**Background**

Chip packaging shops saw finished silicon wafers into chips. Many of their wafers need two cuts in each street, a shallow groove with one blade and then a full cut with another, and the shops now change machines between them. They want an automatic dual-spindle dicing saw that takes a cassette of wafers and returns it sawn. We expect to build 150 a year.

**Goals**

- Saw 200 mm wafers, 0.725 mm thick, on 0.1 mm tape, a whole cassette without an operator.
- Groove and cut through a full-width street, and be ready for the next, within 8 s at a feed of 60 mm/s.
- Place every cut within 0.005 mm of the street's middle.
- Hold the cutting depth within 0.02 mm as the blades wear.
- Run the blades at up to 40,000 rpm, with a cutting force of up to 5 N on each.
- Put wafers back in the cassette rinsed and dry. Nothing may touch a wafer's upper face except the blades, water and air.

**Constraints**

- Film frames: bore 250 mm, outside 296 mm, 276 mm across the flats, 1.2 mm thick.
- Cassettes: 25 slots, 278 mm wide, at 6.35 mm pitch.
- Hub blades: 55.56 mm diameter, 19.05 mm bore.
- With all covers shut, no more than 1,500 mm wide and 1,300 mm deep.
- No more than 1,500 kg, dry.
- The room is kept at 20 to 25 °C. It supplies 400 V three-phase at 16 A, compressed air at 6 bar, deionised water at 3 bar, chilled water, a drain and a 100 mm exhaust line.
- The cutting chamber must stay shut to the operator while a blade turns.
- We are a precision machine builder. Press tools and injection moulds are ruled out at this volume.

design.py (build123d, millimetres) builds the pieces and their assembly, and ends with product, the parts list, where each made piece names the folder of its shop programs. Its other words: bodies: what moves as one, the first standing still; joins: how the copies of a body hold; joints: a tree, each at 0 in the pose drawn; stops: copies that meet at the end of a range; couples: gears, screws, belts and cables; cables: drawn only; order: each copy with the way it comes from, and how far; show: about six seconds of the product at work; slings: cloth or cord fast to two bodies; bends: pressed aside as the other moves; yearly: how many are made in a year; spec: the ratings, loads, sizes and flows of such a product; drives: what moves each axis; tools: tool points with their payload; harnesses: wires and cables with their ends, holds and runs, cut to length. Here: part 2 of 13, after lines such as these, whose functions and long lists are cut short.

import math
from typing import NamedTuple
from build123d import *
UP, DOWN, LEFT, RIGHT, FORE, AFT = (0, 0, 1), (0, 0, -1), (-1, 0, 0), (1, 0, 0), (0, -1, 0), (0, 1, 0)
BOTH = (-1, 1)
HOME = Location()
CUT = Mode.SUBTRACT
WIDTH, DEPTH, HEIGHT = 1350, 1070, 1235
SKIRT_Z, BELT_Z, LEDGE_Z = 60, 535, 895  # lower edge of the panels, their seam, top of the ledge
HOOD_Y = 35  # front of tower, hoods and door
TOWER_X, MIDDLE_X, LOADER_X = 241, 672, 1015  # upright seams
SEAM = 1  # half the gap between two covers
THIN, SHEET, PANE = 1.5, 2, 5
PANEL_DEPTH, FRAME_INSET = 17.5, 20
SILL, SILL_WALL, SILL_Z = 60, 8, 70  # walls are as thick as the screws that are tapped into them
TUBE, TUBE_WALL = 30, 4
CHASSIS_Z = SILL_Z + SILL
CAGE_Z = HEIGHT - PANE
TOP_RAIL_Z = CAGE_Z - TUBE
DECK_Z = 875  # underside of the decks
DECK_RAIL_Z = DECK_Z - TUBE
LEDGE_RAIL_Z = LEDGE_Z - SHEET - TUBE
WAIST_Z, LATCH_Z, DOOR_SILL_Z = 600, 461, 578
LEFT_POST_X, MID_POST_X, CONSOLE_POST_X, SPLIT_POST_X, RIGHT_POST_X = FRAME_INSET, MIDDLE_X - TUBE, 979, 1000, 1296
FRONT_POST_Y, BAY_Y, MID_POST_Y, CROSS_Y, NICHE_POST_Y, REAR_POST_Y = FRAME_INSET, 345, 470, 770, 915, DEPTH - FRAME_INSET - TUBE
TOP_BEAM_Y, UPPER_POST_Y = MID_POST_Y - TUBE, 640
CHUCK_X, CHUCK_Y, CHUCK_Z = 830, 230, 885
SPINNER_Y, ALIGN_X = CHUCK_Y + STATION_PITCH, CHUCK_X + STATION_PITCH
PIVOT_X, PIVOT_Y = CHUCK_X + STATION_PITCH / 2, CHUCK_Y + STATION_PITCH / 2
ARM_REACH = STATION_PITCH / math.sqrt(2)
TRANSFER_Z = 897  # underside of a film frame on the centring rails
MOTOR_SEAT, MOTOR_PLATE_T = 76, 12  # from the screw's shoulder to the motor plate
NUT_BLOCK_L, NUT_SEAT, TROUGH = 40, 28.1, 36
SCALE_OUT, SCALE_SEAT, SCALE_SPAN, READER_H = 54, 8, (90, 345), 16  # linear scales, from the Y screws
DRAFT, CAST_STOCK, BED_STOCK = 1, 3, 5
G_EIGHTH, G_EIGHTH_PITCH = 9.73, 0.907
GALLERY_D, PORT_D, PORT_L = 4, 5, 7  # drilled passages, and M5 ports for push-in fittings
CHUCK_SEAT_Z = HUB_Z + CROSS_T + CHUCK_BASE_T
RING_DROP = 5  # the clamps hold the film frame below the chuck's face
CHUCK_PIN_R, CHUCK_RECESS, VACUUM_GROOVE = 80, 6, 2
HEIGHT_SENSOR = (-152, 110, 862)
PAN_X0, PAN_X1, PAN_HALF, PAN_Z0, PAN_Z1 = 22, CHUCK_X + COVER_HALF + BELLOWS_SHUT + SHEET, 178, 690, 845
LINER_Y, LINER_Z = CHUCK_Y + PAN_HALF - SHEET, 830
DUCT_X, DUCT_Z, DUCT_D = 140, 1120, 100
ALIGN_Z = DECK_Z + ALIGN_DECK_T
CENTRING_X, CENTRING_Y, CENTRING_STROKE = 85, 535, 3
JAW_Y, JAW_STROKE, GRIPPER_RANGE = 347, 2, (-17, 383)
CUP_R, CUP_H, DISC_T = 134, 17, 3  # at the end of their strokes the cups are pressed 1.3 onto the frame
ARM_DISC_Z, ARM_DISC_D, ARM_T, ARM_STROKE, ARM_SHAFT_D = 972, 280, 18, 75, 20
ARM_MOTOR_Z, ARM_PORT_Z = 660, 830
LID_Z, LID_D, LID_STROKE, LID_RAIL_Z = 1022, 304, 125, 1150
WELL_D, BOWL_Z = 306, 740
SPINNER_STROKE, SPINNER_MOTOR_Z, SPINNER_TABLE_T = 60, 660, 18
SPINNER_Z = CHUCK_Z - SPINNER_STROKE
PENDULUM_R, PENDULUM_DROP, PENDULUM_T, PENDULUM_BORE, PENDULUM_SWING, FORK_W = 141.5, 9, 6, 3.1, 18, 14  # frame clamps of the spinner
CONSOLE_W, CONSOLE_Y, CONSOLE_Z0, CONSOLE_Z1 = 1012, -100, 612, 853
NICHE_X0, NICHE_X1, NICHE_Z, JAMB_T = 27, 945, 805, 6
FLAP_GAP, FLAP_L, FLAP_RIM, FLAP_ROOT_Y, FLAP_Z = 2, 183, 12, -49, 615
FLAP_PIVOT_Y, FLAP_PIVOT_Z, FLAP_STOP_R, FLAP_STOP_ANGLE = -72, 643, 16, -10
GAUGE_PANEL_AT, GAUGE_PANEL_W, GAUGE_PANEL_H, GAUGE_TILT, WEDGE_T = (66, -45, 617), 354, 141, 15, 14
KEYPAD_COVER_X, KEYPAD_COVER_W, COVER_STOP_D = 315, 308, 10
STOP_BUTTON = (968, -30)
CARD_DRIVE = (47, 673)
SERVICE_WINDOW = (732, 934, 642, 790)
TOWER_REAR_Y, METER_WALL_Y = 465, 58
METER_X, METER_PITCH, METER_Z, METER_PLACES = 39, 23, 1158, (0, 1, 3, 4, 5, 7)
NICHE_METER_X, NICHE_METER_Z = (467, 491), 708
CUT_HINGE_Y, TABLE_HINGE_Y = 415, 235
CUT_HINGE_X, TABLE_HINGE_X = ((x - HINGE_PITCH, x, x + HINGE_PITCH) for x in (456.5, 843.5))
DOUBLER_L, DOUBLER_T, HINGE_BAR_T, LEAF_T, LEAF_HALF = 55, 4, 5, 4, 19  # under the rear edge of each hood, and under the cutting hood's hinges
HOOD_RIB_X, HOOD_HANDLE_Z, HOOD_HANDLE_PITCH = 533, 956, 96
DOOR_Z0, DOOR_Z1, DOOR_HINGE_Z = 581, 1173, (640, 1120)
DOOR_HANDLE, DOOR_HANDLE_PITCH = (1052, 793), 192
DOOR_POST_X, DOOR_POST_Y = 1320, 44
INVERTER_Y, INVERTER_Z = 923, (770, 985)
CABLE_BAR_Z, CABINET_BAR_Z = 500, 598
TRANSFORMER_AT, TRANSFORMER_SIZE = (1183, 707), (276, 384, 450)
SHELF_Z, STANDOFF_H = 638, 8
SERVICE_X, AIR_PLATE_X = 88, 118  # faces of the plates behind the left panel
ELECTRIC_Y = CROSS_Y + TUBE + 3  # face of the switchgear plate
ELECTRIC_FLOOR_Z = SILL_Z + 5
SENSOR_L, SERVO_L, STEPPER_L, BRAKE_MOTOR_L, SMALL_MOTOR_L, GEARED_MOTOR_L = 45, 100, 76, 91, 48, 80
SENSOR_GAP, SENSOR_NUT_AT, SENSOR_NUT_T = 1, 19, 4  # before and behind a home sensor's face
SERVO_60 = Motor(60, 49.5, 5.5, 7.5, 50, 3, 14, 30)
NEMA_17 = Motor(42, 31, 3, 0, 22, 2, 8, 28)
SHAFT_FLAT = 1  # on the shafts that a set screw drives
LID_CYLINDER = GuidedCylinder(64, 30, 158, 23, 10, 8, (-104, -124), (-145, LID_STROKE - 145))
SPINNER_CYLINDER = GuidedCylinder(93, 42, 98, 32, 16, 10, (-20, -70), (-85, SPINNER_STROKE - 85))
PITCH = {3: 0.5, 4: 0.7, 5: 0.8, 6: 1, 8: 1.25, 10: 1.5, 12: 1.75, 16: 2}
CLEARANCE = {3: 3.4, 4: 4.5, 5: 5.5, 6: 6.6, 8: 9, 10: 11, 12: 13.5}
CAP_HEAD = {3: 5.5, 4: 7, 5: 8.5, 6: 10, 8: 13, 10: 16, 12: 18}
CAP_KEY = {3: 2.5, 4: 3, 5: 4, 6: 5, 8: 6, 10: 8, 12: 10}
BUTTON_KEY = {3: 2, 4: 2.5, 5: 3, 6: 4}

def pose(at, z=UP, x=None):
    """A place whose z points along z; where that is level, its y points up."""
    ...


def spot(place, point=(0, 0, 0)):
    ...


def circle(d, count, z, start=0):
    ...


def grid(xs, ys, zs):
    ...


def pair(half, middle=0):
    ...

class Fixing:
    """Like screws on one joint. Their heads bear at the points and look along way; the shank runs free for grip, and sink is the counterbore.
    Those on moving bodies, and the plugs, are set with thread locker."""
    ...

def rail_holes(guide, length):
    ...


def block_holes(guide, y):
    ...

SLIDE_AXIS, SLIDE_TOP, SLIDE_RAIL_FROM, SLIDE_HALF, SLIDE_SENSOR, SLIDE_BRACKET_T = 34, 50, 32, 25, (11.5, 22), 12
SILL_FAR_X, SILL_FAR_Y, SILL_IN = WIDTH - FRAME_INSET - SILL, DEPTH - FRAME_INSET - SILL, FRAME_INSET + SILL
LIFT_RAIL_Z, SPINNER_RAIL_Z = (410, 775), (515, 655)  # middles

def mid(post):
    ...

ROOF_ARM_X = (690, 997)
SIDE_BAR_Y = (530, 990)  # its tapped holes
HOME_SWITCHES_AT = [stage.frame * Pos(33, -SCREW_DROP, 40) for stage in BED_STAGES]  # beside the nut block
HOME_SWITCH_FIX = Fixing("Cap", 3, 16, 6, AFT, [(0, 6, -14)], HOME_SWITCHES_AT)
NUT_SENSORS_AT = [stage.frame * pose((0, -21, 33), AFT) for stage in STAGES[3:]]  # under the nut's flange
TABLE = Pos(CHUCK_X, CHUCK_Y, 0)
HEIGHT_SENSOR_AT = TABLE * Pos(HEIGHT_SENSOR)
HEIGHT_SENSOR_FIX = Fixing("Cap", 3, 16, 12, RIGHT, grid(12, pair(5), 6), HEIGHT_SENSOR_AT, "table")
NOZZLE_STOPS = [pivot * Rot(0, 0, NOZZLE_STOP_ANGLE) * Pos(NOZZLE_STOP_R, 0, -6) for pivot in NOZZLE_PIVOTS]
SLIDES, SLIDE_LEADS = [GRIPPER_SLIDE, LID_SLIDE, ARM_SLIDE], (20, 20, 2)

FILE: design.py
SLIDE_MOTORS_AT = [slide.motor * Rot(0, 0, turn) for slide, turn in zip(SLIDES, (90, -90, 180))]  # turned for their leads
JAW_PORT, SENSOR_WAY = (1042, 735), (1024, 416)  # through the centring deck
LID_WAY, WALL_WAY, POST_WAY = DECK_WAYS = (688, 735), (690, 1000), (935, 1009)  # through the spinner deck
ALIGN_DECK_FIX = Fixing("Cap", 4, 12, 4, UP, grid(mid(RIGHT_POST_X), (440, 800), ALIGN_Z - 6) + grid(1023, (600, 860), ALIGN_Z - 6) + [(1045, mid(BAY_Y), ALIGN_Z - 6)], sink=6)
REAR_DECK_FIX = Fixing("Button", 4, 8, THIN, UP, grid((1060, 1280), (885, 1000), ALIGN_Z + THIN))
CENTRING_AT = [pose((ALIGN_X + s * CENTRING_X, CENTRING_Y, DECK_Z), UP, (s, 0, 0)) for s in BOTH]
CENTRING_CASE_HOLES, CENTRING_TABLE_HOLES = grid(0, pair(39), 0), grid(0, pair(20), 13)
CENTRING_CASE_FIX = Fixing("Cap", 4, 12, 5, UP, grid(0, pair(39), 5), CENTRING_AT, sink=5)
CENTRING_RAIL_FIX = [Fixing("Cap", 4, 12, 4.5, UP, grid(0, pair(20), 17.5), place, f"centring rail {k}", 4.5) for k, place in zip((1, 2), CENTRING_AT)]
GRIPPER = Pos(ALIGN_X, JAW_Y, TRANSFER_Z)
JAW_ROD_Y, BEAM_Z0, BEAM_Z1 = 25, 13, ALIGN_Z + SLIDE_TOP - TRANSFER_Z
BEAM_FIX = Fixing("Cap", 4, 12, 6, UP, grid(-144, (22, 36), BEAM_Z1 + 6), GRIPPER, "gripper")
JAW_CYLINDER_FIX = Fixing("Cap", 3, 30, 25, RIGHT, grid(10, (18.5, 38), 22), GRIPPER, "gripper", 5)
LOWER_JAW_HOLES = grid(pair(9), 41, 11)
LOWER_JAW_FIX = Fixing("Cap", 3, 16, 11, DOWN, grid(pair(9), 41, 0), GRIPPER, "gripper", 5)
UPPER_JAW_FIX = Fixing("Button", 3, 8, 2, DOWN, [(0, JAW_ROD_Y, 5.2)], GRIPPER, "jaw", 2)
FRAME_SENSOR_AT, FRAME_SENSOR, FRAME_SENSOR_WAY = Pos(ALIGN_X, BAY_Y, ALIGN_Z), (12, 24, 4), (ALIGN_X, 383)  # it holds the lift while a frame sticks out
FRAME_SENSOR_FIX = Fixing("Button", 3, 8, FRAME_SENSOR[2], UP, grid(0, (11, 19), FRAME_SENSOR[2]), FRAME_SENSOR_AT)
PIVOT = Pos(PIVOT_X, PIVOT_Y, 0)
ARM = PIVOT * Rot(0, 0, 45)
ARM_DISC_AT = ARM * Pos(ARM_REACH, 0, ARM_DISC_Z)
ARM_Z = ARM_DISC_Z + DISC_T
ARM_MOTOR_AT = PIVOT * Pos(0, 0, ARM_MOTOR_Z) * Rot(0, 0, 90)
ARM_STAND_FIX = Fixing("Cap", 4, 16, 10, FORE, grid(mid(SPLIT_POST_X), MID_POST_Y - 10, (510, 695)))
ARM_MOTOR_FIX = Fixing("Cap", 3, 10, 6, UP, grid(pair(NEMA_17.pitch / 2), pair(NEMA_17.pitch / 2), ARM_MOTOR_Z + 6), PIVOT, "arm lift", 4)
ARM_FLAG, ARM_FLAG_R = PIVOT * Pos(0, 0, ARM_MOTOR_Z) * Rot(0, 0, 105), 39  # the head of the shaft's screw is the flag of the home sensor
ARM_SENSOR_AT = ARM_FLAG * Pos(ARM_FLAG_R, 0, SENSOR_NUT_AT) * Rot(0, 0, 15)
HOME_SENSORS_AT = [*NUT_SENSORS_AT, *[slide.sensor for slide in SLIDES], ARM_SENSOR_AT]
ARM_SHAFT_FIX = Fixing("Cap", 4, 35, 0, RIGHT, [(NEMA_17.shaft / 2 - SHAFT_FLAT + 35, 0, SENSOR_NUT_AT + SENSOR_GAP + CAP_HEAD[4] / 2)], ARM_FLAG, "turning arm")
ARM_HUB_FIX = Fixing("Set", 5, 6, 0, LEFT, [(-ARM_SHAFT_D / 2 - 4, 0, ARM_Z + ARM_T / 2)], ARM, "turning arm", 4)
ARM_DISC_FIX = Fixing("Button", 4, 12, DISC_T, DOWN, grid((-60, 0), 0, 0), ARM_DISC_AT, "turning arm")
SPINNER = Pos(CHUCK_X, SPINNER_Y, 0)
LID_AT = SPINNER * Pos(0, 0, LID_Z)
ARM_CUPS, LID_CUPS = circle(2 * CUP_R, 4, 0, 10), circle(2 * CUP_R, 4, 0, 45)
CUPS_AT = [ARM_DISC_AT * Pos(p) for p in ARM_CUPS] + [LID_AT * Pos(p) for p in LID_CUPS]
ROD_GAP, CYLINDER_GRIP = 3, 25  # between a guided cylinder's body and its plate, and under its screws' heads


def cylinder_screws(size, place, body):
    return Fixing("Cap", 4, 35, CYLINDER_GRIP, AFT, grid(pair(11), CYLINDER_GRIP - size.thick / 2, size.holes), place, body, size.thick - CYLINDER_GRIP)


LID_CYLINDER_AT = LID_AT * pose((0, 0, DISC_T + LID_CYLINDER.plate + ROD_GAP), DOWN, AFT)
LID_CYLINDER_FIX = cylinder_screws(LID_CYLINDER, LID_CYLINDER_AT, "lid arm")
LID_FIX = Fixing("Button", 5, 12, DISC_T, DOWN, grid(0, pair(12), 0), LID_AT, "lid")
ARM_WALL_FIX = Fixing("Button", 4, 12, PANE, RIGHT, grid(MIDDLE_X + PANE, (mid(UPPER_POST_Y), mid(REAR_POST_Y)), (920, 1090)))
SPINNER_STAND_Y = MID_POST_Y + TUBE + 6
SPINNER_CYLINDER_AT = Pos(CHUCK_X, SPINNER_STAND_Y + SPINNER_CYLINDER.thick / 2, SPINNER_MOTOR_Z - SPINNER_CYLINDER.plate - ROD_GAP)
SPINNER_MOTOR_AT = SPINNER * Pos(0, 0, SPINNER_MOTOR_Z)
SPIN_MOTOR_AT = SPINNER_MOTOR_AT * Rot(0, 0, 180)
JET_Z, JET_L, JET_BODY_D, JET_SPIGOT_D, JET_BORE, JET_DIP = 853, 18, 12, 9, 1.5, 10  # wash and dry nozzles in the bowl's wall
JETS_AT = [SPINNER * Rot(0, 0, angle) * pose((WELL_D / 2 + THIN, 0, JET_Z), RIGHT) for angle in (120, 60)]
AIR_ELBOWS_AT = [ARM * pose((0, 1.5 - ARM_SHAFT_D / 2, ARM_PORT_Z), FORE, DOWN), ARM * Pos(0, 0, ARM_Z + ARM_T), pose((*JAW_PORT, ALIGN_Z), UP, AFT)]
SPINNER_STAND_FIX = Fixing("Cap", 6, 16, 6, AFT, grid(pair(56, CHUCK_X), SPINNER_STAND_Y, SPINNER_RAIL_Z))
SPINNER_CYLINDER_FIX = cylinder_screws(SPINNER_CYLINDER, SPINNER_CYLINDER_AT, "frame")
SPINNER_MOUNT_FIX = Fixing("Cap", 5, 12, 6, UP, grid(pair(12), 0, ROD_GAP + SPINNER_CYLINDER.plate + 6), SPINNER_CYLINDER_AT, "spinner lift", 6)
SPINNER_MOTOR_FIX = Fixing("Cap", 5, 25, SERVO_60.flange + MOTOR_PLATE_T, DOWN, grid(pair(SERVO_60.pitch / 2), pair(SERVO_60.pitch / 2), -SERVO_60.flange), SPINNER_MOTOR_AT, "spinner lift")
SPINNER_SHAFT_FIX = Fixing("Set", 5, 6, 0, RIGHT, [(SERVO_60.shaft / 2 - SHAFT_FLAT + 6, 0, 23)], SPINNER_MOTOR_AT, "spinner", 10)
SPINNER_TABLE_FIX = Fixing("Cap", 4, 12, 5, UP, circle(34, 3, SPINNER_Z - SPINNER_TABLE_T + 5, 45), SPINNER, "spinner", 7)
PENDULUMS_AT = [SPINNER * Rot(0, 0, a) * Pos(PENDULUM_R, 0, SPINNER_Z - RING_DROP - PENDULUM_DROP) for a in (0, 90, 180, 270)]
DOWELS_AT = [*NOZZLE_STOPS, TABLE * Pos(CHUCK_PIN_R, 0, CHUCK_SEAT_Z - 8), *[place * pose((0, -6, 0), AFT) for place in PENDULUMS_AT]]
SPINNER_DECK_FIX = Fixing("Button", 4, 8, SHEET, UP, grid(mid(MID_POST_X), SIDE_BAR_Y, DECK_Z + SHEET) + grid((740, 950), mid(CROSS_Y), DECK_Z + SHEET))
BAY_FIX = Fixing("Button", 4, 8, 2 * THIN, FORE, grid(pair(80, ALIGN_X), BAY_Y - 2 * THIN, mid(DECK_RAIL_Z)))

# Console
CONSOLE_FIX = Fixing("Button", 4, 8, THIN, FORE, grid((80, 490, 900), FRAME_INSET - THIN, mid(LEDGE_RAIL_Z)))
LEDGE_FIX = Fixing("Button", 4, 8, SHEET, UP, grid((120, 535, 950), 44, LEDGE_Z))
GAUGE_PANEL = Pos(GAUGE_PANEL_AT) * Rot(90 - GAUGE_TILT, 0, 0)
WEDGE_X = (GAUGE_PANEL_AT[0] + WEDGE_T / 2, GAUGE_PANEL_AT[0] + GAUGE_PANEL_W - WEDGE_T / 2)
WEDGE_FIX = Fixing("Button", 4, 12, THIN, AFT, grid(WEDGE_X, THIN, (650, 690)))
GAUGE_PANEL_FIX = Fixing("Button", 3, 8, SHEET, UP, grid((WEDGE_T / 2, GAUGE_PANEL_W - WEDGE_T / 2), 19, 0), GAUGE_PANEL)
CARD_DRIVE_AT = pose((CARD_DRIVE[0], 0, CARD_DRIVE[1]), FORE)
BACK_HOLES = grid(0, pair(36), 0)  # flowmeters and card drive are screwed from behind
METER_PORTS, NIPPLE_D, NIPPLE_L, CARD_LEAD = [(0, -44), (0, 44)], 9, 10, (7, 0)
CONSOLE_WAY = (STOP_BUTTON[0], 816)  # for the leads of keypad and stop button
CARD_DRIVE_FIX = Fixing("Button", 3, 8, THIN, DOWN, grid(0, pair(36), -THIN), CARD_DRIVE_AT)
TOWER_METERS_AT = [pose((METER_X + k * METER_PITCH, METER_WALL_Y, METER_Z), FORE) for k in METER_PLACES]
NICHE_METERS_AT = [pose((x, -THIN, NICHE_METER_Z), FORE) for x in NICHE_METER_X]
METERS_AT = TOWER_METERS_AT + NICHE_METERS_AT
TOWER_METER_FIX = Fixing("Button", 3, 8, THIN, DOWN, [(0, 0, -THIN)], TOWER_METERS_AT)
NICHE_METER_FIX = Fixing("Button", 3, 8, 2 * THIN, DOWN, [(0, 0, -2 * THIN)], NICHE_METERS_AT)
METER_PLATE_FIX = Fixing("Button", 3, 5, THIN, FORE, grid((450, 533), -THIN, 716))
WINDOW_COVER_FIX = Fixing("Button", 3, 5, THIN, FORE, grid((SERVICE_WINDOW[0] + 10, SERVICE_WINDOW[1] - 10), 0, (SERVICE_WINDOW[2] - 7, SERVICE_WINDOW[3] + 7)))
STOP_BUTTON_AT = Pos(*STOP_BUTTON, LEDGE_Z)
COVER_STOPS_AT = [Pos(x, 20, LEDGE_Z) for x in pair(KEYPAD_COVER_W + COVER_STOP_D / 2, KEYPAD_COVER_X + KEYPAD_COVER_W)]
FLAP_W = NICHE_X1 - NICHE_X0 - 2 * FLAP_GAP
FLAP = pose((NICHE_X0 + FLAP_GAP, FLAP_ROOT_Y, FLAP_Z), DOWN)
CHEEKS_AT = [Pos(x, FLAP_PIVOT_Y, FLAP_PIVOT_Z) for x in (NICHE_X0 + FLAP_GAP + THIN, NICHE_X1 - FLAP_GAP - THIN - SHEET)]
FLAP_PINS = [(FLAP_PIVOT_Y, FLAP_PIVOT_Z), (FLAP_PIVOT_Y + FLAP_STOP_R * math.cos(math.radians(FLAP_STOP_ANGLE)), FLAP_PIVOT_Z + FLAP_STOP_R * math.sin(math.radians(FLAP_STOP_ANGLE)))]
FLAP_PINS_AT = [pose((x, y, z), way) for y, z in FLAP_PINS for x, way in ((NICHE_X0, RIGHT), (NICHE_X1, LEFT))]
FLAP_WINDOW_FIX = Fixing("Button", 3, 5, 3, DOWN, grid((36, 370), (35, 135), -THIN - 3), FLAP, "flap")
FLAP_CATCH_AT = FLAP * Pos(FLAP_W / 2, FLAP_L - 11, -THIN)
FLAP_CATCH_FIX = Fixing("Button", 3, 5, 3, DOWN, grid(pair(25), 0, -3), FLAP_CATCH_AT, "flap")
AIR_GUN_AT, AIR_OUTLET_AT = Pos(545, -24, CONSOLE_Z0 + THIN), pose((528, 0, 640), FORE)

# Tower, hoods, door and roofs
TOWER_FIX = Fixing("Button", 4, 12, PANE, UP, grid((35, 171, 206), mid(TOP_BEAM_Y) - 3, HEIGHT))
CUT_HINGES_AT = [Pos(x, CUT_HINGE_Y, HEIGHT) for x in CUT_HINGE_X]
TABLE_HINGES_AT = [Pos(x, TABLE_HINGE_Y, HEIGHT) for x in TABLE_HINGE_X]
LEAF_X, LEAF_Y = pair(13), 16
BAR_HINGE_FIX = Fixing("Button", 4, 8, HINGE_BAR_T, DOWN, grid(LEAF_X, LEAF_Y, -PANE - LEAF_T - HINGE_BAR_T), CUT_HINGES_AT)
ROOF_HINGE_FIX = Fixing("Button", 4, 8, PANE, UP, grid(LEAF_X, LEAF_Y, 0), TABLE_HINGES_AT)
CUT_HOOD_FIX = Fixing("Button", 4, 12, PANE + DOUBLER_T, UP, grid(LEAF_X, -LEAF_Y, 0), CUT_HINGES_AT, "cutting hood")
TABLE_HOOD_FIX = Fixing("Button", 4, 12, PANE + DOUBLER_T, UP, grid(LEAF_X, -LEAF_Y, 0), TABLE_HINGES_AT, "table hood")
HOOD_HANDLES_AT = [pose((x[1], HOOD_Y, HOOD_HANDLE_Z), FORE) for x in (CUT_HINGE_X, TABLE_HINGE_X)]
HOOD_HANDLE_FIX = [Fixing("Button", 5, 12, PANE, DOWN, grid(pair(HOOD_HANDLE_PITCH / 2), 0, -PANE), place, body) for place, body in zip(HOOD_HANDLES_AT, ("cutting hood", "table hood"))]
DOOR_HANDLE_AT = pose((DOOR_HANDLE[0], HOOD_Y, DOOR_HANDLE[1]), FORE, UP)
DOOR_HANDLE_FIX = Fixing("Button", 5, 12, PANE, DOWN, grid(pair(DOOR_HANDLE_PITCH / 2), 0, -PANE), DOOR_HANDLE_AT, "door")
DOOR_HINGES_AT = [Pos(WIDTH, DOOR_POST_Y - 2, z) for z in DOOR_HINGE_Z]
DOOR_LEAF_HOLES = grid(-16, -2, (8, 22))
DOOR_POST_FIX = Fixing("Button", 3, 8, 2, FORE, grid(-16, 0, (-8, -22)), DOOR_HINGES_AT)
DOOR_FIX = Fixing("Button", 3, 8, PANE, FORE, grid(-16, -2 - PANE, (8, 22)), DOOR_HINGES_AT, "door")
STRIKE_FIX = Fixing("Button", 3, 8, PANE, FORE, grid((1100, 1290), HOOD_Y, 596), body="door")
DOOR_CATCH_AT = Pos(1052, HOOD_Y + PANE + THIN, DOOR_SILL_Z)
DOOR_CATCH_FIX = Fixing("Button", 3, 5, 3, UP, grid(pair(20), 12, 3), DOOR_CATCH_AT)
DOOR_SILL_FIX = Fixing("Button", 4, 8, SHEET, UP, grid((1100, 1270), mid(FRONT_POST_Y) + 2, DOOR_SILL_Z))
HINGE_STRIP_FIX = Fixing("Button", 4, 12, PANE, UP, grid((260, 440, 650), mid(TOP_BEAM_Y), HEIGHT))
TOP_GUARD_FIX = Fixing("Button", 4, 12, PANE, UP, grid((mid(LEFT_POST_X), mid(MID_POST_X)), SIDE_BAR_Y, HEIGHT))
TOP_PLATE_FIX = Fixing("Button", 4, 12, PANE, UP, grid((710, 970), (mid(TOP_BEAM_Y), mid(REAR_POST_Y)), HEIGHT))
STAND_HOLE_D, STAND_HOLES = 9, [(742, y) for y in pair(110, 595)]  # in the top plate, for the stand of a monitor
TABLE_ROOF_FIX = Fixing("Button", 4, 12, PANE, UP, grid(ROOF_ARM_X, (290, 390), HEIGHT))
REAR_ROOF_FIX = Fixing("Button", 4, 12, PANE, UP, grid(1023, (520, 760, 990), HEIGHT))
SIDE_PANE_FIX = Fixing("Button", 4, 12, PANE, RIGHT, grid(WIDTH, DOOR_POST_Y + 10, (700, 880, 1060)))
PARTITION_FIX = Fixing("Button", 3, 8, PANE, RIGHT, grid(LOADER_X + SEAM + PANE, (100, 300), 872))


class Panel(NamedTuple):
    """A folded tray, seen from outside from its lower left corner; latches and hooks are in its own coordinates."""

    at: Location
    width: float
    height: float
    latches: list
    hooks: tuple


LOW_H, LATCH_H, SIDE_Y0, SIDE_Y1 = BELT_Z - 2 - SKIRT_Z, LATCH_Z - SKIRT_Z, FRAME_INSET - 1, DEPTH - FRAME_INSET + 1
PANELS = {
    "Front panel": Panel(pose((0, 0, SKIRT_Z), FORE), LOADER_X - 2, LOW_H, [(62, LATCH_H), (951, LATCH_H)], (100, 913)),
    "Loader front panel": Panel(pose((LOADER_X + 2, 0, SKIRT_Z), FORE), WIDTH - LOADER_X - 2, LOW_H, [(268, LATCH_H)], (60, 273)),
    "Left panel": Panel(pose((0, SIDE_Y1, SKIRT_Z), LEFT), SIDE_Y1 - SIDE_Y0, PAN_Z1 - 2 - SKIRT_Z, [(SIDE_Y1 - mid(FRONT_POST_Y), 555), (SIDE_Y1 - 740, 555)], (180, 900)),
    "Upper left panel": Panel(pose((0, SIDE_Y1, PAN_Z1 + 2), LEFT), SIDE_Y1 - TOWER_REAR_Y - 2, CAGE_Z - PAN_Z1 - 2, [(SIDE_Y1 - mid(MID_POST_Y), 60), (SIDE_Y1 - mid(MID_POST_Y), 320), (SIDE_Y1 - mid(REAR_POST_Y), 320)], ()),
    "Bay side panel": Panel(pose((WIDTH, SIDE_Y0, SKIRT_Z), RIGHT), BAY_Y - 2 - SIDE_Y0, LOW_H, [(162, LATCH_H)], (80, 264)),
    "Right panel": Panel(pose((WIDTH, BAY_Y, SKIRT_Z), RIGHT), SIDE_Y1 - BAY_Y, LEDGE_Z - 8 - SKIRT_Z, [(140, 760), (585, 760)], (70, 636)),
    "Rear panel": Panel(pose((LOADER_X - SEAM, DEPTH, SKIRT_Z), AFT), LOADER_X - SEAM, CAGE_Z - 4 - SKIRT_Z, [(60, 800), (LOADER_X - SEAM - mid(MID_POST_X), 1080), (LOADER_X - SEAM - mid(LEFT_POST_X), 1080)], (100, 914)),
    "Loader rear panel": Panel(pose((WIDTH, DEPTH, SKIRT_Z), AFT), WIDTH - LOADER_X - SEAM, ALIGN_Z - 4 - SKIRT_Z, [(167, 798)], (60, 274)),
}
LATCHES_AT = {name: [p.at * Pos(x, y, 0) for x, y in p.latches] for name, p in PANELS.items()}
LATCH_FIX = {name: Fixing("Button", 5, 16, 10, UP, [(0, 0, 10 - FRAME_INSET)], places, captive=True) for name, places in LATCHES_AT.items()}
HOOKS_AT = [p.at * Pos(x, 0, 0) for p in PANELS.values() for x in p.hooks]

# Services
DUCT_AT = pose((DUCT_X, LINER_Y, DUCT_Z), AFT)
DUCT_OUTLET_AT = pose((DUCT_X, DEPTH - FRAME_INSET, DUCT_Z), AFT)
DUCT_HOSE_AT, DUCT_HOSE_L = DUCT_AT * Pos(0, 0, 30), DEPTH - LINER_Y - 70
DUCT_FIX = Fixing("Button", 4, 8, SHEET, UP, grid(pair(50), mid(TOP_RAIL_Z) - 3 - DUCT_Z, SHEET), DUCT_OUTLET_AT)
INVERTERS_AT = [pose((FRAME_INSET, INVERTER_Y, z), RIGHT) for z in INVERTER_Z]
INVERTER_HOLES = grid(pair(62), pair(50), 0)
CLEAT_Z = (850, 927, 1061)  # pairs of M4 holes for cable cleats, along the edge of the inverters' plate
INVERTER_FIX = Fixing("Button", 4, 6, SHEET, DOWN, grid(pair(62), pair(50), -SHEET), INVERTERS_AT)
INVERTER_PLATE_FIX = Fixing("Button", 4, 8, SHEET, LEFT, grid(FRAME_INSET - SHEET, mid(REAR_POST_Y), (760, 1070)) + grid(FRAME_INSET - SHEET, (830, 980), mid(WAIST_Z) + 4))
IO_PLATE_AT = pose((SERVICE_X, (FRONT_POST_Y + TUBE + MID_POST_Y) / 2, 430), LEFT)
VALVE_PLATE_AT = IO_PLATE_AT * Pos(0, -170, 0)
AIR_PLATE_AT = pose((AIR_PLATE_X, (MID_POST_Y + TUBE + REAR_POST_Y) / 2, 350), LEFT)
FRONT_BAY_HALF, REAR_BAY_HALF = (MID_POST_Y - FRONT_POST_Y - TUBE) / 2, (REAR_POST_Y - MID_POST_Y - TUBE) / 2


def between_posts(place, half, depth):
    return Fixing("Button", 4, 8, SHEET, LEFT, grid(half - SHEET, pair(40), depth - mid(LEFT_POST_X)), [place, place * Rot(0, 0, 180)])


IO_PLATE_FIX = between_posts(IO_PLATE_AT, FRONT_BAY_HALF, SERVICE_X)
VALVE_PLATE_FIX = between_posts(VALVE_PLATE_AT, FRONT_BAY_HALF, SERVICE_X)
AIR_PLATE_FIX = between_posts(AIR_PLATE_AT, REAR_BAY_HALF, AIR_PLATE_X)
BOARD_T, IO_BOARD, DRIVER_BOARD, CONTROL_BOARD = 1.6, (140, 90), (110, 140), (110, 130)


def board_holes(size, z):
    return grid(pair(size[0] / 2 - 5), pair(size[1] / 2 - 5), z)


def socket_row(row, count, first, pitch, y):
    return {f"J{row}{k + 1}": (first + k * pitch, y) for k in range(count)}


def node_sockets(y):
    """24 V, and the bus in and out."""
    return {"J1": (-43, y + 10), "J2": (47, y + 8), "J3": (47, y - 8)}


BOARD_SOCKETS = {
    "IO board": node_sockets(2) | socket_row(1, 8, -49, 14, 39) | socket_row(2, 8, -49, 14, -39),
    "Driver board": node_sockets(-32) | socket_row(1, 3, -28, 16, -64) | socket_row(3, 3, -30, 30, 62) | {"J5": (-43, 2), "J6": (38, 0), "J21": (22, -64)},
    "Control board": node_sockets(6) | socket_row(2, 3, 0, 16, -59) | socket_row(3, 5, -38, 19, 59) | socket_row(4, 2, -32, 16, -59) | {"J5": (40, -28), "J6": (-24, -28)},
}
SHELF_HALF = (NICHE_POST_Y - MID_POST_Y - TUBE) / 2
SHELF_AT = pose((1230, NICHE_POST_Y - SHELF_HALF, SHELF_Z + SHEET), UP, AFT)
SHELF_FIX = [Fixing("Button", 4, 8, SHEET, (-s, 0, 0), grid(s * (SHELF_HALF - SHEET), 1230 - mid(RIGHT_POST_X), (25, 55)), SHELF_AT) for s in BOTH]
IO_BOARDS_AT = [IO_PLATE_AT * Pos(x, 0, STANDOFF_H - SHEET) for x in (-50, 100)]
DRIVER_BOARDS_AT = [SHELF_AT * Pos(x, 0, STANDOFF_H - SHEET) for x in (-125, 0, 125)]
CARD_CAGE_AT = pose((835, ELECTRIC_Y, 725), AFT)
CONTROL_BOARD_AT, COMPUTER_AT = CARD_CAGE_AT * Pos(-62, 0, STANDOFF_H), CARD_CAGE_AT * Pos(62, 0, SHEET)
STANDOFFS_AT = [place * Pos(p) for places, size in ((IO_BOARDS_AT, IO_BOARD), (DRIVER_BOARDS_AT, DRIVER_BOARD), ([CONTROL_BOARD_AT], CONTROL_BOARD))
                for place in places for p in board_holes(size, -STANDOFF_H)]
VALVES, VALVE_PITCH, MANIFOLD_T, MANIFOLD_HALF, MANIFOLD_GALLERY = 11, 32, 30, 25, 9
MANIFOLD_TAP, MANIFOLD_INLET = (pose((x, MANIFOLD_HALF, MANIFOLD_GALLERY), AFT) for x in pair(VALVE_PITCH / 2))
VALVE_OUTLET = pose((0, MANIFOLD_HALF, -9.5), AFT)
VALVES_AT = [VALVE_PLATE_AT * Pos((k - (VALVES - 1) / 2) * VALVE_PITCH, 0, MANIFOLD_T) for k in range(VALVES)]
MANIFOLD_FIX = Fixing("Cap", 4, 20, 16, UP, [(s * 181, s * 16, 16) for s in BOTH], VALVE_PLATE_AT, sink=MANIFOLD_T - 16)
MANIFOLD_PLUG = Fixing("Set", 8, 8, 0, LEFT, [(-188, 0, MANIFOLD_GALLERY)], VALVE_PLATE_AT)
EJECTORS_AT, EJECTOR_X = IO_PLATE_AT * Pos(-162, 0, 0), (-24, -8, 8, 24)
EJECTOR_FIX = Fixing("Button", 4, 8, 3, UP, [(-20, 29, 3), (20, -29, 3)], EJECTORS_AT)
AIR_UNIT_AT = AIR_PLATE_AT * Pos(-140, 60, 0)
WATER_UNITS_AT = [AIR_PLATE_AT * Pos(x, 0, 0) for x in (20, 95, 170)]
AIR_UNIT_FIX = Fixing("Button", 4, 8, 3, UP, grid(pair(27), 35, 3), AIR_UNIT_AT)
WATER_UNIT_FIX = Fixing("Button", 4, 8, 3, UP, grid(0, pair(82), 3), WATER_UNITS_AT)
TRANSFORMER = Pos(*TRANSFORMER_AT, 0)
TRANSFORMER_FIX = Fixing("Cap", 8, 16, 5, UP, grid(mid(SPLIT_POST_X), pair(100, TRANSFORMER_AT[1]), CHASSIS_Z + 5))
EYE_BOLTS = [(s * (TRANSFORMER_SIZE[0] / 2 - 20), s * (TRANSFORMER_SIZE[1] / 2 - 25), TRANSFORMER_SIZE[2]) for s in BOTH]
ELECTRIC_PLATE_FIX = Fixing("Button", 4, 12, 3, AFT, grid((710, 940), ELECTRIC_Y, (SILL_Z + SILL / 2, mid(DECK_RAIL_Z))))
SERVO_DRIVE, SUPPLY, BREAKER, CONTACTOR = (40, 168, 140), (63, 168, 150), (72, 90, 68), (45, 80, 85)
SERVO_BREAKER = (54, 90, 68)
SERVO_DRIVES_AT = [pose((x, ELECTRIC_Y, 500), AFT) for x in (720, 775, 830)]

SUPPLY_AT, SECONDARY_BREAKER_AT, SERVO_BREAKER_AT = (pose((x, ELECTRIC_Y, z), AFT) for x, z in ((925, 500), (930, 290), (716, 290)))
BREAKER_X, BREAKER_Y, BREAKER_Z, BRACKET_KNEE_Z = 910, DEPTH - 2 - BREAKER[2], 460, 550  # its lever stands in a window of the rear panel
BREAKER_AT = pose((BREAKER_X, BREAKER_Y, BREAKER_Z), AFT)
BREAKER_BRACKET_FIX = Fixing("Button", 5, 12, 3, AFT, grid(pair(10, BREAKER_X), REAR_POST_Y + TUBE + 3, mid(CABINET_BAR_Z)))
VIDEO_SOCKET_AT, VIDEO_SOCKET_D, VIDEO_SOCKET_L = pose((BREAKER_X, REAR_POST_Y + TUBE + 3, 576), AFT), 20, 16  # for the monitor, which stands apart
CONTACTORS_AT = [pose((x, ELECTRIC_Y, 290), AFT) for x in (780, 840)]
SWITCHGEAR_FIX = [Fixing("Button", 4, 8, 3, UP, grid(0, pair(size[1] / 2 + 7), 3), places)
                  for size, places in ((SERVO_DRIVE, SERVO_DRIVES_AT), (SUPPLY, SUPPLY_AT), (BREAKER, SECONDARY_BREAKER_AT), (SERVO_BREAKER, SERVO_BREAKER_AT), (CONTACTOR, CONTACTORS_AT))]
BREAKER_FIX = Fixing("Button", 4, 6, 3, UP, grid(0, pair(BREAKER[1] / 2 + 7), 3), BREAKER_AT)
CARD_CAGE_FIX = Fixing("Button", 4, 6, SHEET, UP, grid(-118, pair(77), SHEET), CARD_CAGE_AT)  # the computer's screws hold its other side
COMPUTER, TERMINALS, TERMINAL_PITCH = (100, 130, 55), 47, 5.2
COMPUTER_FIX = Fixing("Button", 4, 8, 2 * SHEET, UP, grid(0, pair(COMPUTER[1] / 2 + 8), SHEET), COMPUTER_AT)
TERMINALS_AT = pose((826, ELECTRIC_Y, 165), AFT)
TERMINAL_FIX = Fixing("Button", 4, 6, 1, UP, grid(pair(132), 0, 1), TERMINALS_AT)
EARTH_STUDS_AT = [pose((878, ELECTRIC_Y, 250), AFT), pose((850, SILL_FAR_Y + SILL / 2, CHASSIS_Z)), pose((720, DEPTH - THIN, 170), FORE)]  # on switchgear plate, chassis and rear panel
EARTH_COLLAR, EARTH_NUT = 1, (2, 6)
MAINS_GLAND_AT = Pos(*spot(TERMINALS_AT, ((2 - TERMINALS / 2) * TERMINAL_PITCH, 0, 24))[:2], ELECTRIC_FLOOR_Z)
INLET_Y = DEPTH - FRAME_INSET + 3  # face of the plate at which the building's lines end
UNIONS_AT = [pose((x, INLET_Y, z), AFT) for x, z in ((87, 410), (96, 190), (65, 546), (65, 580))]  # air, cutting water, coolant in, coolant out
GROMMETS_AT = [pose((TOWER_X - SEAM - SHEET, 240, z), RIGHT) for z in (1185, 1148)]  # to heads 1 and 2
LINER_GROMMET_AT = pose((58, LINER_Y, 1030), FORE)
FAN_SIDE, FAN_T, FAN_PITCH = 120, 25, 105
FAN_AT = pose((834, REAR_POST_Y, DECK_RAIL_Z + 10 - FAN_PITCH / 2), FORE)
FAN_FIX = Fixing("Cap", 4, 35, FAN_T, UP, grid(pair(FAN_PITCH / 2), FAN_PITCH / 2, FAN_T), FAN_AT)
LOCK_Y, LOCK_DROP, LOCK_L, LOCK_NOSE, LOCK_NOSE_L, BOLT_D, BOLT_STROKE = 100, 16, 55, 12, 10, 6, 12
LOCK_Z = CAGE_Z - LOCK_DROP
LOCK_WALLS = [(pose((TOWER_X - SEAM - SHEET, LOCK_Y, LOCK_Z), RIGHT), SHEET), (pose((LOADER_X + SEAM + PANE, LOCK_Y, LOCK_Z), LEFT), PANE)]
LOCKS_AT = [place * Pos(0, 0, LOCK_NOSE_L) for place, _ in LOCK_WALLS]
LOCK_NUTS_AT = [place * pose((0, 0, wall), DOWN) for place, wall in LOCK_WALLS]
KEEPER_HOLES = grid(pair(9), LOCK_DROP, 9)
KEEPER_FIX = [Fixing("Button", 4, 12, PANE, AFT, KEEPER_HOLES, place * Pos(0, PANE, 0), body) for place, body in zip(LOCKS_AT, ("cutting hood", "table hood"))]


# ---------------------------------------------------------------- features

SKETCH_PLANE = {"X": Plane.YZ, "Y": Plane.XZ, "Z": Plane.XY}
ALONG = {"X": RIGHT, "Y": AFT, "Z": UP}
STANDING = (Align.CENTER, Align.CENTER, Align.MIN)


def slab(xs, ys, zs, mode=Mode.ADD):
    """A block between three pairs of planes."""
    with Locations((min(xs), min(ys), min(zs))):
        Box(max(xs) - min(xs), max(ys) - min(ys), max(zs) - min(zs), align=Align.MIN, mode=mode)


def outline(points):
    """A sketch through corners (u, v) or (u, v, radius)."""
    with BuildSketch(mode=Mode.PRIVATE) as sketch:
        with BuildLine():
            Polyline(*[p[:2] for p in points], close=True)
        make_face()
        for radius in sorted({p[2] for p in points if len(p) > 2 and p[2]}):
            corners = [p for p in points if p[2:] == (radius,)]
            fillet([v for v in sketch.vertices() if any(math.hypot(v.X - p[0], v.Y - p[1]) < 1e-5 for p in corners)], radius)
    return sketch.sketch


def rounded(us, vs, radius=0):
    return [(us[0], vs[0], radius), (us[1], vs[0], radius), (us[1], vs[1], radius), (us[0], vs[1], radius)]


def prism(axis, points, span, mode=Mode.ADD):
    """An outline in (y, z), (x, z) or (x, y), extruded along X, Y or Z."""
    way = Vector(ALONG[axis])
    extrude(Pos(way * min(span)) * (SKETCH_PLANE[axis] * outline(points)), amount=max(span) - min(span), dir=way, mode=mode)


def folded(axis, line, t, span):
    """Sheet that lies to the left of a line. Each corner is a bend, of inside radius t unless the corner gives one."""
    ways = [(Vector(b[:2]) - Vector(a[:2])).normalized() for a, b in zip(line, line[1:])]
    near, far = [], []
    for point, come, go in zip(line, [ways[0], *ways], [*ways, ways[-1]]):
        shift = Vector(-come.Y - go.Y, come.X + go.X) * (t / (1 + come.dot(go)))
        turn, inside = come.cross(go).Z, point[2] if len(point) > 2 else t
        radii = (0, 0) if abs(turn) < 1e-9 else (inside + t, inside) if turn > 0 else (inside, inside + t)
        near.append((point[0], point[1], radii[0]))
        far.append((point[0] + shift.X, point[1] + shift.Y, radii[1]))
    prism(axis, near + far[::-1], span)


def tray(width, height, depth, t):
    """A face on z = 0 with four flanges folded toward -z, and relieved corners."""
    relief, gap = 2 * t + 0.5, t + 0.2
    folded("Y", [(width, -depth), (width, 0), (0, 0), (0, -depth)], t, (relief, height - relief))
    folded("X", [(height, -depth), (height, 0), (0, 0), (0, -depth)], t, (relief, width - relief))
    for x in (0, width - t):
        slab((x, x + t), (gap, height - gap), (-depth, -relief))
    for y in (0, height - t):
        slab((0, width), (y, y + t), (-depth, -relief))


def rod(d, span, at=((0, 0),), axis="Z", mode=Mode.ADD):
    """Cylinders along an axis, at places given as for prism."""
    low = min(span)
    starts = [{"X": (low, p[0], p[1]), "Y": (p[0], low, p[1]), "Z": (p[0], p[1], low)}[axis] for p in at]
    with Locations(*[pose(start, ALONG[axis]) for start in starts]):
        Cylinder(d / 2, max(span) - low, align=STANDING, mode=mode)


def bore(d, span, at=((0, 0),), axis="Z"):
    rod(d, span, at, axis, CUT)


def turned(points, mode=Mode.ADD, lead=0):
    """An outline in (radius, z), revolved about Z. With lead it runs anticlockwise, and its outside corners are chamfered."""
    corners = []
    for before, point, beyond in zip([points[-1], *points], points, [*points[1:], points[0]]):
        at = Vector(point[:2])
        come, go = at - Vector(before[:2]), Vector(beyond[:2]) - at
        if lead and at.X and min(come.length, go.length) > 2 * lead and come.normalized().cross(go.normalized()).Z > 0.9:
            corners += [tuple(at - come.normalized() * lead)[:2], tuple(at + go.normalized() * lead)[:2]]
        else:
            corners.append(point)
    revolve(Plane.XZ * outline(corners), Axis.Z, mode=mode)


def stepped(start, *lengths):
    """A stepped line in (radius, z) from z = start: each step is (diameter, the z at which it ends)."""
    return [(d / 2, z) for (d, end), begin in zip(lengths, [start, *[z for _, z in lengths]]) for z in (begin, end)]


def steps(start, *lengths, hole=0, lead=0):
    """A stepped round piece; its hole is a diameter, or steps of its own."""
    inside = hole if isinstance(hole, list) else [(hole, lengths[-1][1])]
    turned(stepped(start, *lengths) + stepped(start, *inside)[::-1], lead=lead)


def groove(diameters, span):
    turned(rounded([d / 2 for d in diameters], span), CUT)


def seal_groove(seal, z):
    """Round a spigot."""
    outside = seal.bore + 2 * seal.cord
    groove((outside - 2 * seal.deep, outside + 1), pair(seal.wide / 2, z))


def face_groove(seal, top):
    groove(pair(seal.wide, seal.bore + seal.cord), (top - seal.deep, top))


def seat(d, span, at=(0, 0), lead=0.5):
    """A through bore along Z with a lead-in at each end."""
    r, (low, high) = d / 2, span
    section = outline([(0, low), (r + lead, low), (r, low + lead), (r, high - lead), (r + lead, high), (0, high)])
    revolve(Pos(at) * (Plane.XZ * section), Axis((*at, 0), UP), mode=CUT)


def passage(mouth, *sizes):
    """A stepped hole into the face that mouth stands on: each size is (diameter, depth)."""
    with Locations(mouth):
        for d, depth in sizes:
            bore(d, (-depth, 0))


def drafted(axis, points, parting, *ends, draft=DRAFT, mode=Mode.ADD):
    """An outline as for prism that tapers from the parting toward each end."""
    way = Vector(ALONG[axis])
    face = (Pos(way * parting) * (SKETCH_PLANE[axis] * outline(points))).face()
    for end in ends:
        extrude(face if face.normal_at().dot(way) * (end - parting) > 0 else -face, amount=abs(end - parting), taper=draft, mode=mode)


def roots(piece, axis, level):
    """The edges at which ribs and bosses rise from a flat face."""
    faces = piece.faces().filter_by(SKETCH_PLANE[axis]).filter_by(lambda face: abs(face.center().dot(Vector(ALONG[axis])) - level) < 1e-4)
    return [edge for face in faces for wire in face.inner_wires() for edge in wire.edges()]


def bent(points, d, radius, wall=0):
    """Rod or tube bent through points."""
    with BuildLine(mode=Mode.PRIVATE) as path:
        FilletPolyline(*points, radius=radius)
    with BuildSketch(Plane(points[0], z_dir=Vector(points[1]) - Vector(points[0])), mode=Mode.PRIVATE) as section:
        Circle(d / 2)
        if wall:
            Circle(d / 2 - wall, mode=CUT)
    sweep(section.sketch, path.wire())


def hexagon(flats, span, mode=Mode.ADD):
    prism("Z", [p[:2] for p in circle(flats / math.cos(math.pi / 6), 6, 0)], span, mode)


def drill(piece, place, *fixings, deeper=0):
    """Counterbores, clearance holes and tapped holes for those screws of the fixings that enter the piece, which stands at place."""
    box, back = piece.part.bounding_box(optimal=False), place.inverse()

    def reaches(screw, top, bottom):
        ends = spot(screw, (0, 0, top - 0.01)), spot(screw, (0, 0, bottom + 0.01))
        return all(min(a, b) <= high and max(a, b) >= low for a, b, low, high in zip(*ends, box.min, box.max))

    for f in fixings:
        screws, tip = [back * p for p in f.places], -f.length - 3 * PITCH[f.d] - deeper
        sunk_d = (CAP_HEAD[f.d] + 1 if f.kind == "Cap" else 2 * f.d + 0.5 if f.kind == "Button" else f.d)
        for d, top, bottom in ((sunk_d, f.sink, 0), (CLEARANCE[f.d], 0, -f.grip), (f.d, -f.grip, tip)):
            if top > bottom and (near := [s * Pos(0, 0, bottom) for s in screws if reaches(s, top, bottom)]):
                with Locations(*near):
                    Cylinder(d / 2, top - bottom, align=STANDING, mode=CUT)


def tapped(d, depth, way, points):
    """The tapped holes of a bought unit; way points into it."""
    return [{"male": False, "d": d, "pitch": PITCH[d], "from": list(p), "to": [c + depth * w for c, w in zip(p, way)]} for p in points]


def thread(male, d, pitch, z0, z1):
    return [{"male": male, "d": d, "pitch": pitch, "from": [0, 0, z0], "to": [0, 0, z1]}]


def tap(threads):
    for d, depth in {(t["d"], round(math.dist(t["from"], t["to"]), 6)) for t in threads}:
        with Locations(*[pose(t["from"], tuple((Vector(t["to"]) - Vector(t["from"])).normalized())) for t in threads if t["d"] == d]):
            Cylinder(d / 2, depth, align=STANDING, mode=CUT)


def tie_slots(copy, place=HOME, width=3.5):
    """Two slots for each cable tie on the piece, which stands at place."""
    ties = [stop for loom in LOOMS for stop in loom.stops.values() if stop.words.get("tie") == copy]
    with Locations(*[place.inverse() * pose(stop.at, stop.face, stop.way) * Pos(0, y, 0) for stop in ties for y in pair(max(5, round(stop.radius - 5)))]):
        slab(pair(3), pair(width / 2), (-PANE - 0.5, 0), CUT)


def sockets(copy, place):
    """The ports, sockets and wire entries of a bought unit, which stands at place."""
    for stop in [stop for loom in LOOMS for stop in loom.stops.values() if stop.words.get("on") == copy and "out" in stop.words]:
        with Locations(place.inverse() * pose(stop.at, tuple(stop.way), stop.words["row"])):
            across, high, _ = SOCKETS.get(stop.words["by"], (min(stop.lines[0].d, 8) / 2, 0, 0))
            if high:
                slab(pair(across), pair(high), (-7, 0), CUT)
            elif stop.words["by"] != "lead":
                with GridLocations(stop.words.get("pitch", 0), 0, len(stop.pins) if "pitch" in stop.words else 1, 1):
                    bore(2 * across, (-6, 0))


# ---------------------------------------------------------------- standard parts and bought units


def make_screw(kind, d, length):
    """ISO 4762 cap, ISO 7380 button head or ISO 4026 set screw."""
    with BuildPart() as screw:
        shank = [(0, -length), (d / 2, -length), (d / 2, 0)]
        if kind == "Cap":
            r = CAP_HEAD[d] / 2
            turned([*shank, (r, 0), (r, 0.9 * d), (r - 0.1 * d, d), (0, d)])
            hexagon(CAP_KEY[d], (0.45 * d, d), CUT)
        elif kind == "Button":
            turned([*shank, (0.95 * d, 0), (0.95 * d, 0.08 * d), (0.62 * d, 0.55 * d, 0.55 * d), (0, 0.55 * d)])
            hexagon(BUTTON_KEY[d], (0.22 * d, d), CUT)
        else:
            turned([*shank, (0, 0)])
            hexagon(d / 2, (-d / 2, 0), CUT)
    return screw.part


def make_shoulder_screw(d, shoulder, thread_d, threaded):
    """The shoulder seats on z = 0."""
    with BuildPart() as screw:
        steps(-threaded, (thread_d, 0), (d, shoulder), (2 * thread_d + 1, shoulder + 3))
        hexagon(d / 2, (shoulder + 1, shoulder + 3), CUT)
    return screw.part


def make_ring(outer, inner, z0, z1):
    """Washers, standoffs, bushes and ring nuts."""
    with BuildPart() as ring:
        steps(z0, (outer, z1), hole=inner)
    return ring.part


def make_o_ring(seal):
    with BuildPart() as ring:
        Torus((seal.bore + seal.cord) / 2, seal.cord / 2)
    return ring.part


def make_push_in_fitting():
    """G1/8 for tube 6."""
    with BuildPart() as fitting:
        steps(-6, (G_EIGHTH, 0), (11.8, 16.5), (8, 17.8), (11, 19))
        hexagon(13, (0, 5))
        passage(Pos(0, 0, 19), (6, 17), (4.5, 25))
    return fitting.part


def make_push_in_elbow():
    """M5 for tube 4, which comes from +x."""
    with BuildPart() as elbow:
        steps(-4, (PORT_D, 0), (7.5, 12))
        hexagon(8, (0, 4))
        with Locations(pose((0, 0, 12), RIGHT)):
            for d, span in ((10.5, (-5.25, 16.3)), (6, (16.3, 17.3)), (9, (17.3, 18.5))):
                rod(d, span)
        passage(pose((18.5, 0, 12), RIGHT), (4, 15), (3, 20.5))
        bore(2.5, (-4, 12))
    return elbow.part


def make_cable_gland(grip):
    with BuildPart() as gland:
        steps(-7, (16, 8), (19, 22))
        fillet(gland.edges().sort_by(Axis.Z)[-1], 3)
        for span in ((0, 5), (8, 17)):
            hexagon(20, span)
        bore(grip, (-7, 22))
    return gland.part


def make_grommet(hole, inside):
    with BuildPart() as grommet:
        steps(-2, (hole + 4, 0), (hole, SHEET), (hole + 4, SHEET + 2), hole=inside, lead=0.8)
    return grommet.part


UNION_SPAN = (-16, 12)


def make_inlet_union():
    with BuildPart() as union:
        steps(UNION_SPAN[0], (14.5, -8), (16, 0), (15, UNION_SPAN[1]))
        hexagon(19, (0, 5))
        turned([(0, UNION_SPAN[0]), *stepped(UNION_SPAN[0], (8, -2), (10, UNION_SPAN[1])), (0, UNION_SPAN[1])], CUT)
    return union.part


def make_barrel_sensor():
    """Its face lies on z = 0; its lock nut bears on the back of what it is screwed into."""
    with BuildPart() as sensor:
        steps(-SENSOR_L, (6.5, 2 - SENSOR_L), (8, 0))
        hexagon(13, (-SENSOR_NUT_AT - SENSOR_NUT_T, -SENSOR_NUT_AT))
    return sensor.part


def make_home_switch():
    with BuildPart() as switch:
        prism("X", [(0, -19), (6, -19), (6, -9), (12, -9), (12, 9, 1), (0, 9)], pair(6))
        drill(switch, HOME_SWITCHES_AT[0], HOME_SWITCH_FIX)
    return switch.part


def make_frame_sensor():
    width, length, height = FRAME_SENSOR
    with BuildPart() as sensor:
        prism("Z", rounded(pair(width / 2), (0, length), 1), (0, height))
        bore(3, (height - 0.5, height), grid(pair(2.5), 3.5, 0))  # lenses
        drill(sensor, FRAME_SENSOR_AT, FRAME_SENSOR_FIX)
    return sensor.part


def make_scale_tape():
    with BuildPart() as tape:
        slab(pair(4), (0, 0.3), SCALE_SPAN)
    return tape.part


READER_THREADS = tapped(3, 8, FORE, grid(0, 0, pair(9)))


def make_scale_reader():
    with BuildPart() as reader:
        prism("Y", rounded(pair(7), pair(18), 2), (-READER_H, 0))
        tap(READER_THREADS)
    return reader.part


def make_height_sensor():
    """The blade's rim dips into the fork until it shades the beam."""
    top = CHUCK_Z + 1 - HEIGHT_SENSOR[2]
    with BuildPart() as fork:
        prism("X", [(-10, 0), (10, 0), (10, 14), (6, top), (-6, top), (-10, 14)], (0, 12))
        slab((0, 12), pair(1.5), (top - 8, top), CUT)
        drill(fork, HEIGHT_SENSOR_AT, HEIGHT_SENSOR_FIX)
    return fork.part


def rail_section(guide, play=0):
    w, n, h = guide.width / 2 + play, guide.waist / 2 + play, guide.height
    half = [(w, -play), (w, 0.45 * h), (n, 0.58 * h), (n, 0.68 * h), (w, 0.8 * h), (w, h + play)]
    return half + [(-x, y) for x, y in reversed(half)]


def make_rail(guide, length):
    with BuildPart() as rail:
        prism("Z", rail_section(guide), (0, length))
        holes = [(0, z) for z in rail_holes(guide, length)]
        bore(guide.hole, (0, guide.height), holes, "Y")
        bore(guide.head, (guide.height - guide.sink, guide.height), holes, "Y")
    return rail.part


def block_threads(guide):
    return tapped(guide.thread, guide.deep, FORE, block_holes(guide, guide.top))


def make_block(guide):
    with BuildPart() as block:
        slab(pair(guide.block_w / 2), (guide.gap, guide.top), pair(guide.steel_l / 2))
        slab(pair(guide.block_w / 2 - 0.6), (guide.gap, guide.top - 1), pair(guide.block_l / 2))  # end caps with wipers
        prism("Z", rail_section(guide, 0.05), pair(guide.block_l), CUT)
        tap(block_threads(guide))
    return block.part


def make_ball_screw(length, floating=True):
    with BuildPart() as screw:
        steps(-51, (10, -36), (12, 0), (16, length), *[(10, length + 11)] * floating)
    return screw.part


def make_ball_nut():
    with BuildPart() as nut:
        steps(-10, (48, 0), (28, NUT_BLOCK_L), hole=16.4)
        slab(pair(24), pair(20), (-10, NUT_BLOCK_L), Mode.INTERSECT)
        bore(5.5, (-10, 0), circle(38, 4, 0, 45))
    return nut.part


SUPPORT_SECTION = [(-30, -25), (30, -25), (30, 10), (17.5, 10), (17.5, 18), (-17.5, 18), (-17.5, 10), (-30, 10)]


def make_fixed_support():
    with BuildPart() as housing:
        prism("Z", SUPPORT_SECTION, (-27, -2))
        slab(pair(16.5), pair(16.5), (-32, -27))
        bore(19.9, (-32, 0))
        bore(6.6, pair(25), [(x, z) for x in pair(23) for z in (-21, -8)], "Y")
    return housing.part


def make_floating_support():
    with BuildPart() as housing:
        prism("Z", SUPPORT_SECTION, pair(10))
        bore(26.05, pair(10))
        bore(6.6, pair(25), [(x, 0) for x in pair(23)], "Y")
    return housing.part


def make_coupling(motor):
    with BuildPart() as coupling:
        steps(0, (32, 14), *[(d, 16 + 2 * k) for k, d in enumerate((24, 30, 24, 30, 24))], (32, 40))
        bore(motor.shaft, (0, 14))
        bore(18, (14, 26))
        bore(10, (26, 40))
    return coupling.part


def make_motor(motor, length, rear=17):
    """Servo or NEMA 23 stepper; rear is its encoder, brake or end cap."""
    half, corners = motor.side / 2, grid(pair(motor.pitch / 2), pair(motor.pitch / 2), 0)
    with BuildPart() as case:
        prism("Z", rounded(pair(half), pair(half), 3), (rear - length, 0))
        prism("Z", rounded(pair(half - 2), pair(half - 2), 3), (-length, rear - length))
        with Locations(*[(x * 1.2, y * 1.2, 0) for x, y, _ in corners]):
            slab(pair(0.2 * motor.pitch), pair(0.2 * motor.pitch), (-length, -motor.flange), CUT)
        rod(motor.pilot, (0, motor.pilot_h))
        slab((half - 3, half + 8), pair(9), (4 - length, 16 - length))  # lead outlet
        bore(motor.hole, (-motor.flange, 0), corners)
        bore(motor.shaft + 0.2, (-41, motor.pilot_h))
    return case.part


def make_motor_shaft(motor):
    with BuildPart() as shaft:
        rod(motor.shaft, (-40, motor.shaft_l))
    return shaft.part


def make_flatted_shaft(motor, hole=0):
    with BuildPart() as shaft:
        steps(-40, (motor.shaft, motor.shaft_l), hole=hole)
        slab((motor.shaft / 2 - SHAFT_FLAT, motor.shaft), pair(motor.shaft), (motor.shaft_l - 15, motor.shaft_l), CUT)
    return shaft.part


SPINNER_VACUUM_D = 6
SPIN_MOTOR_THREADS = tapped(PORT_D, PORT_L, UP, [(0, 0, -SERVO_L - 18)])


def make_spin_motor():
    """A servo with a hollow shaft, and a rotary joint behind its encoder."""
    with BuildPart() as case:
        add(make_motor(SERVO_60, SERVO_L))
        rod(28, (-SERVO_L - 18, -SERVO_L))
        bore(GALLERY_D, (-SERVO_L - 18, 0))
        tap(SPIN_MOTOR_THREADS)
    return case.part


SMALL_MOTOR_THREADS = tapped(3, 4.5, DOWN, grid(pair(NEMA_17.pitch / 2), pair(NEMA_17.pitch / 2), 0))
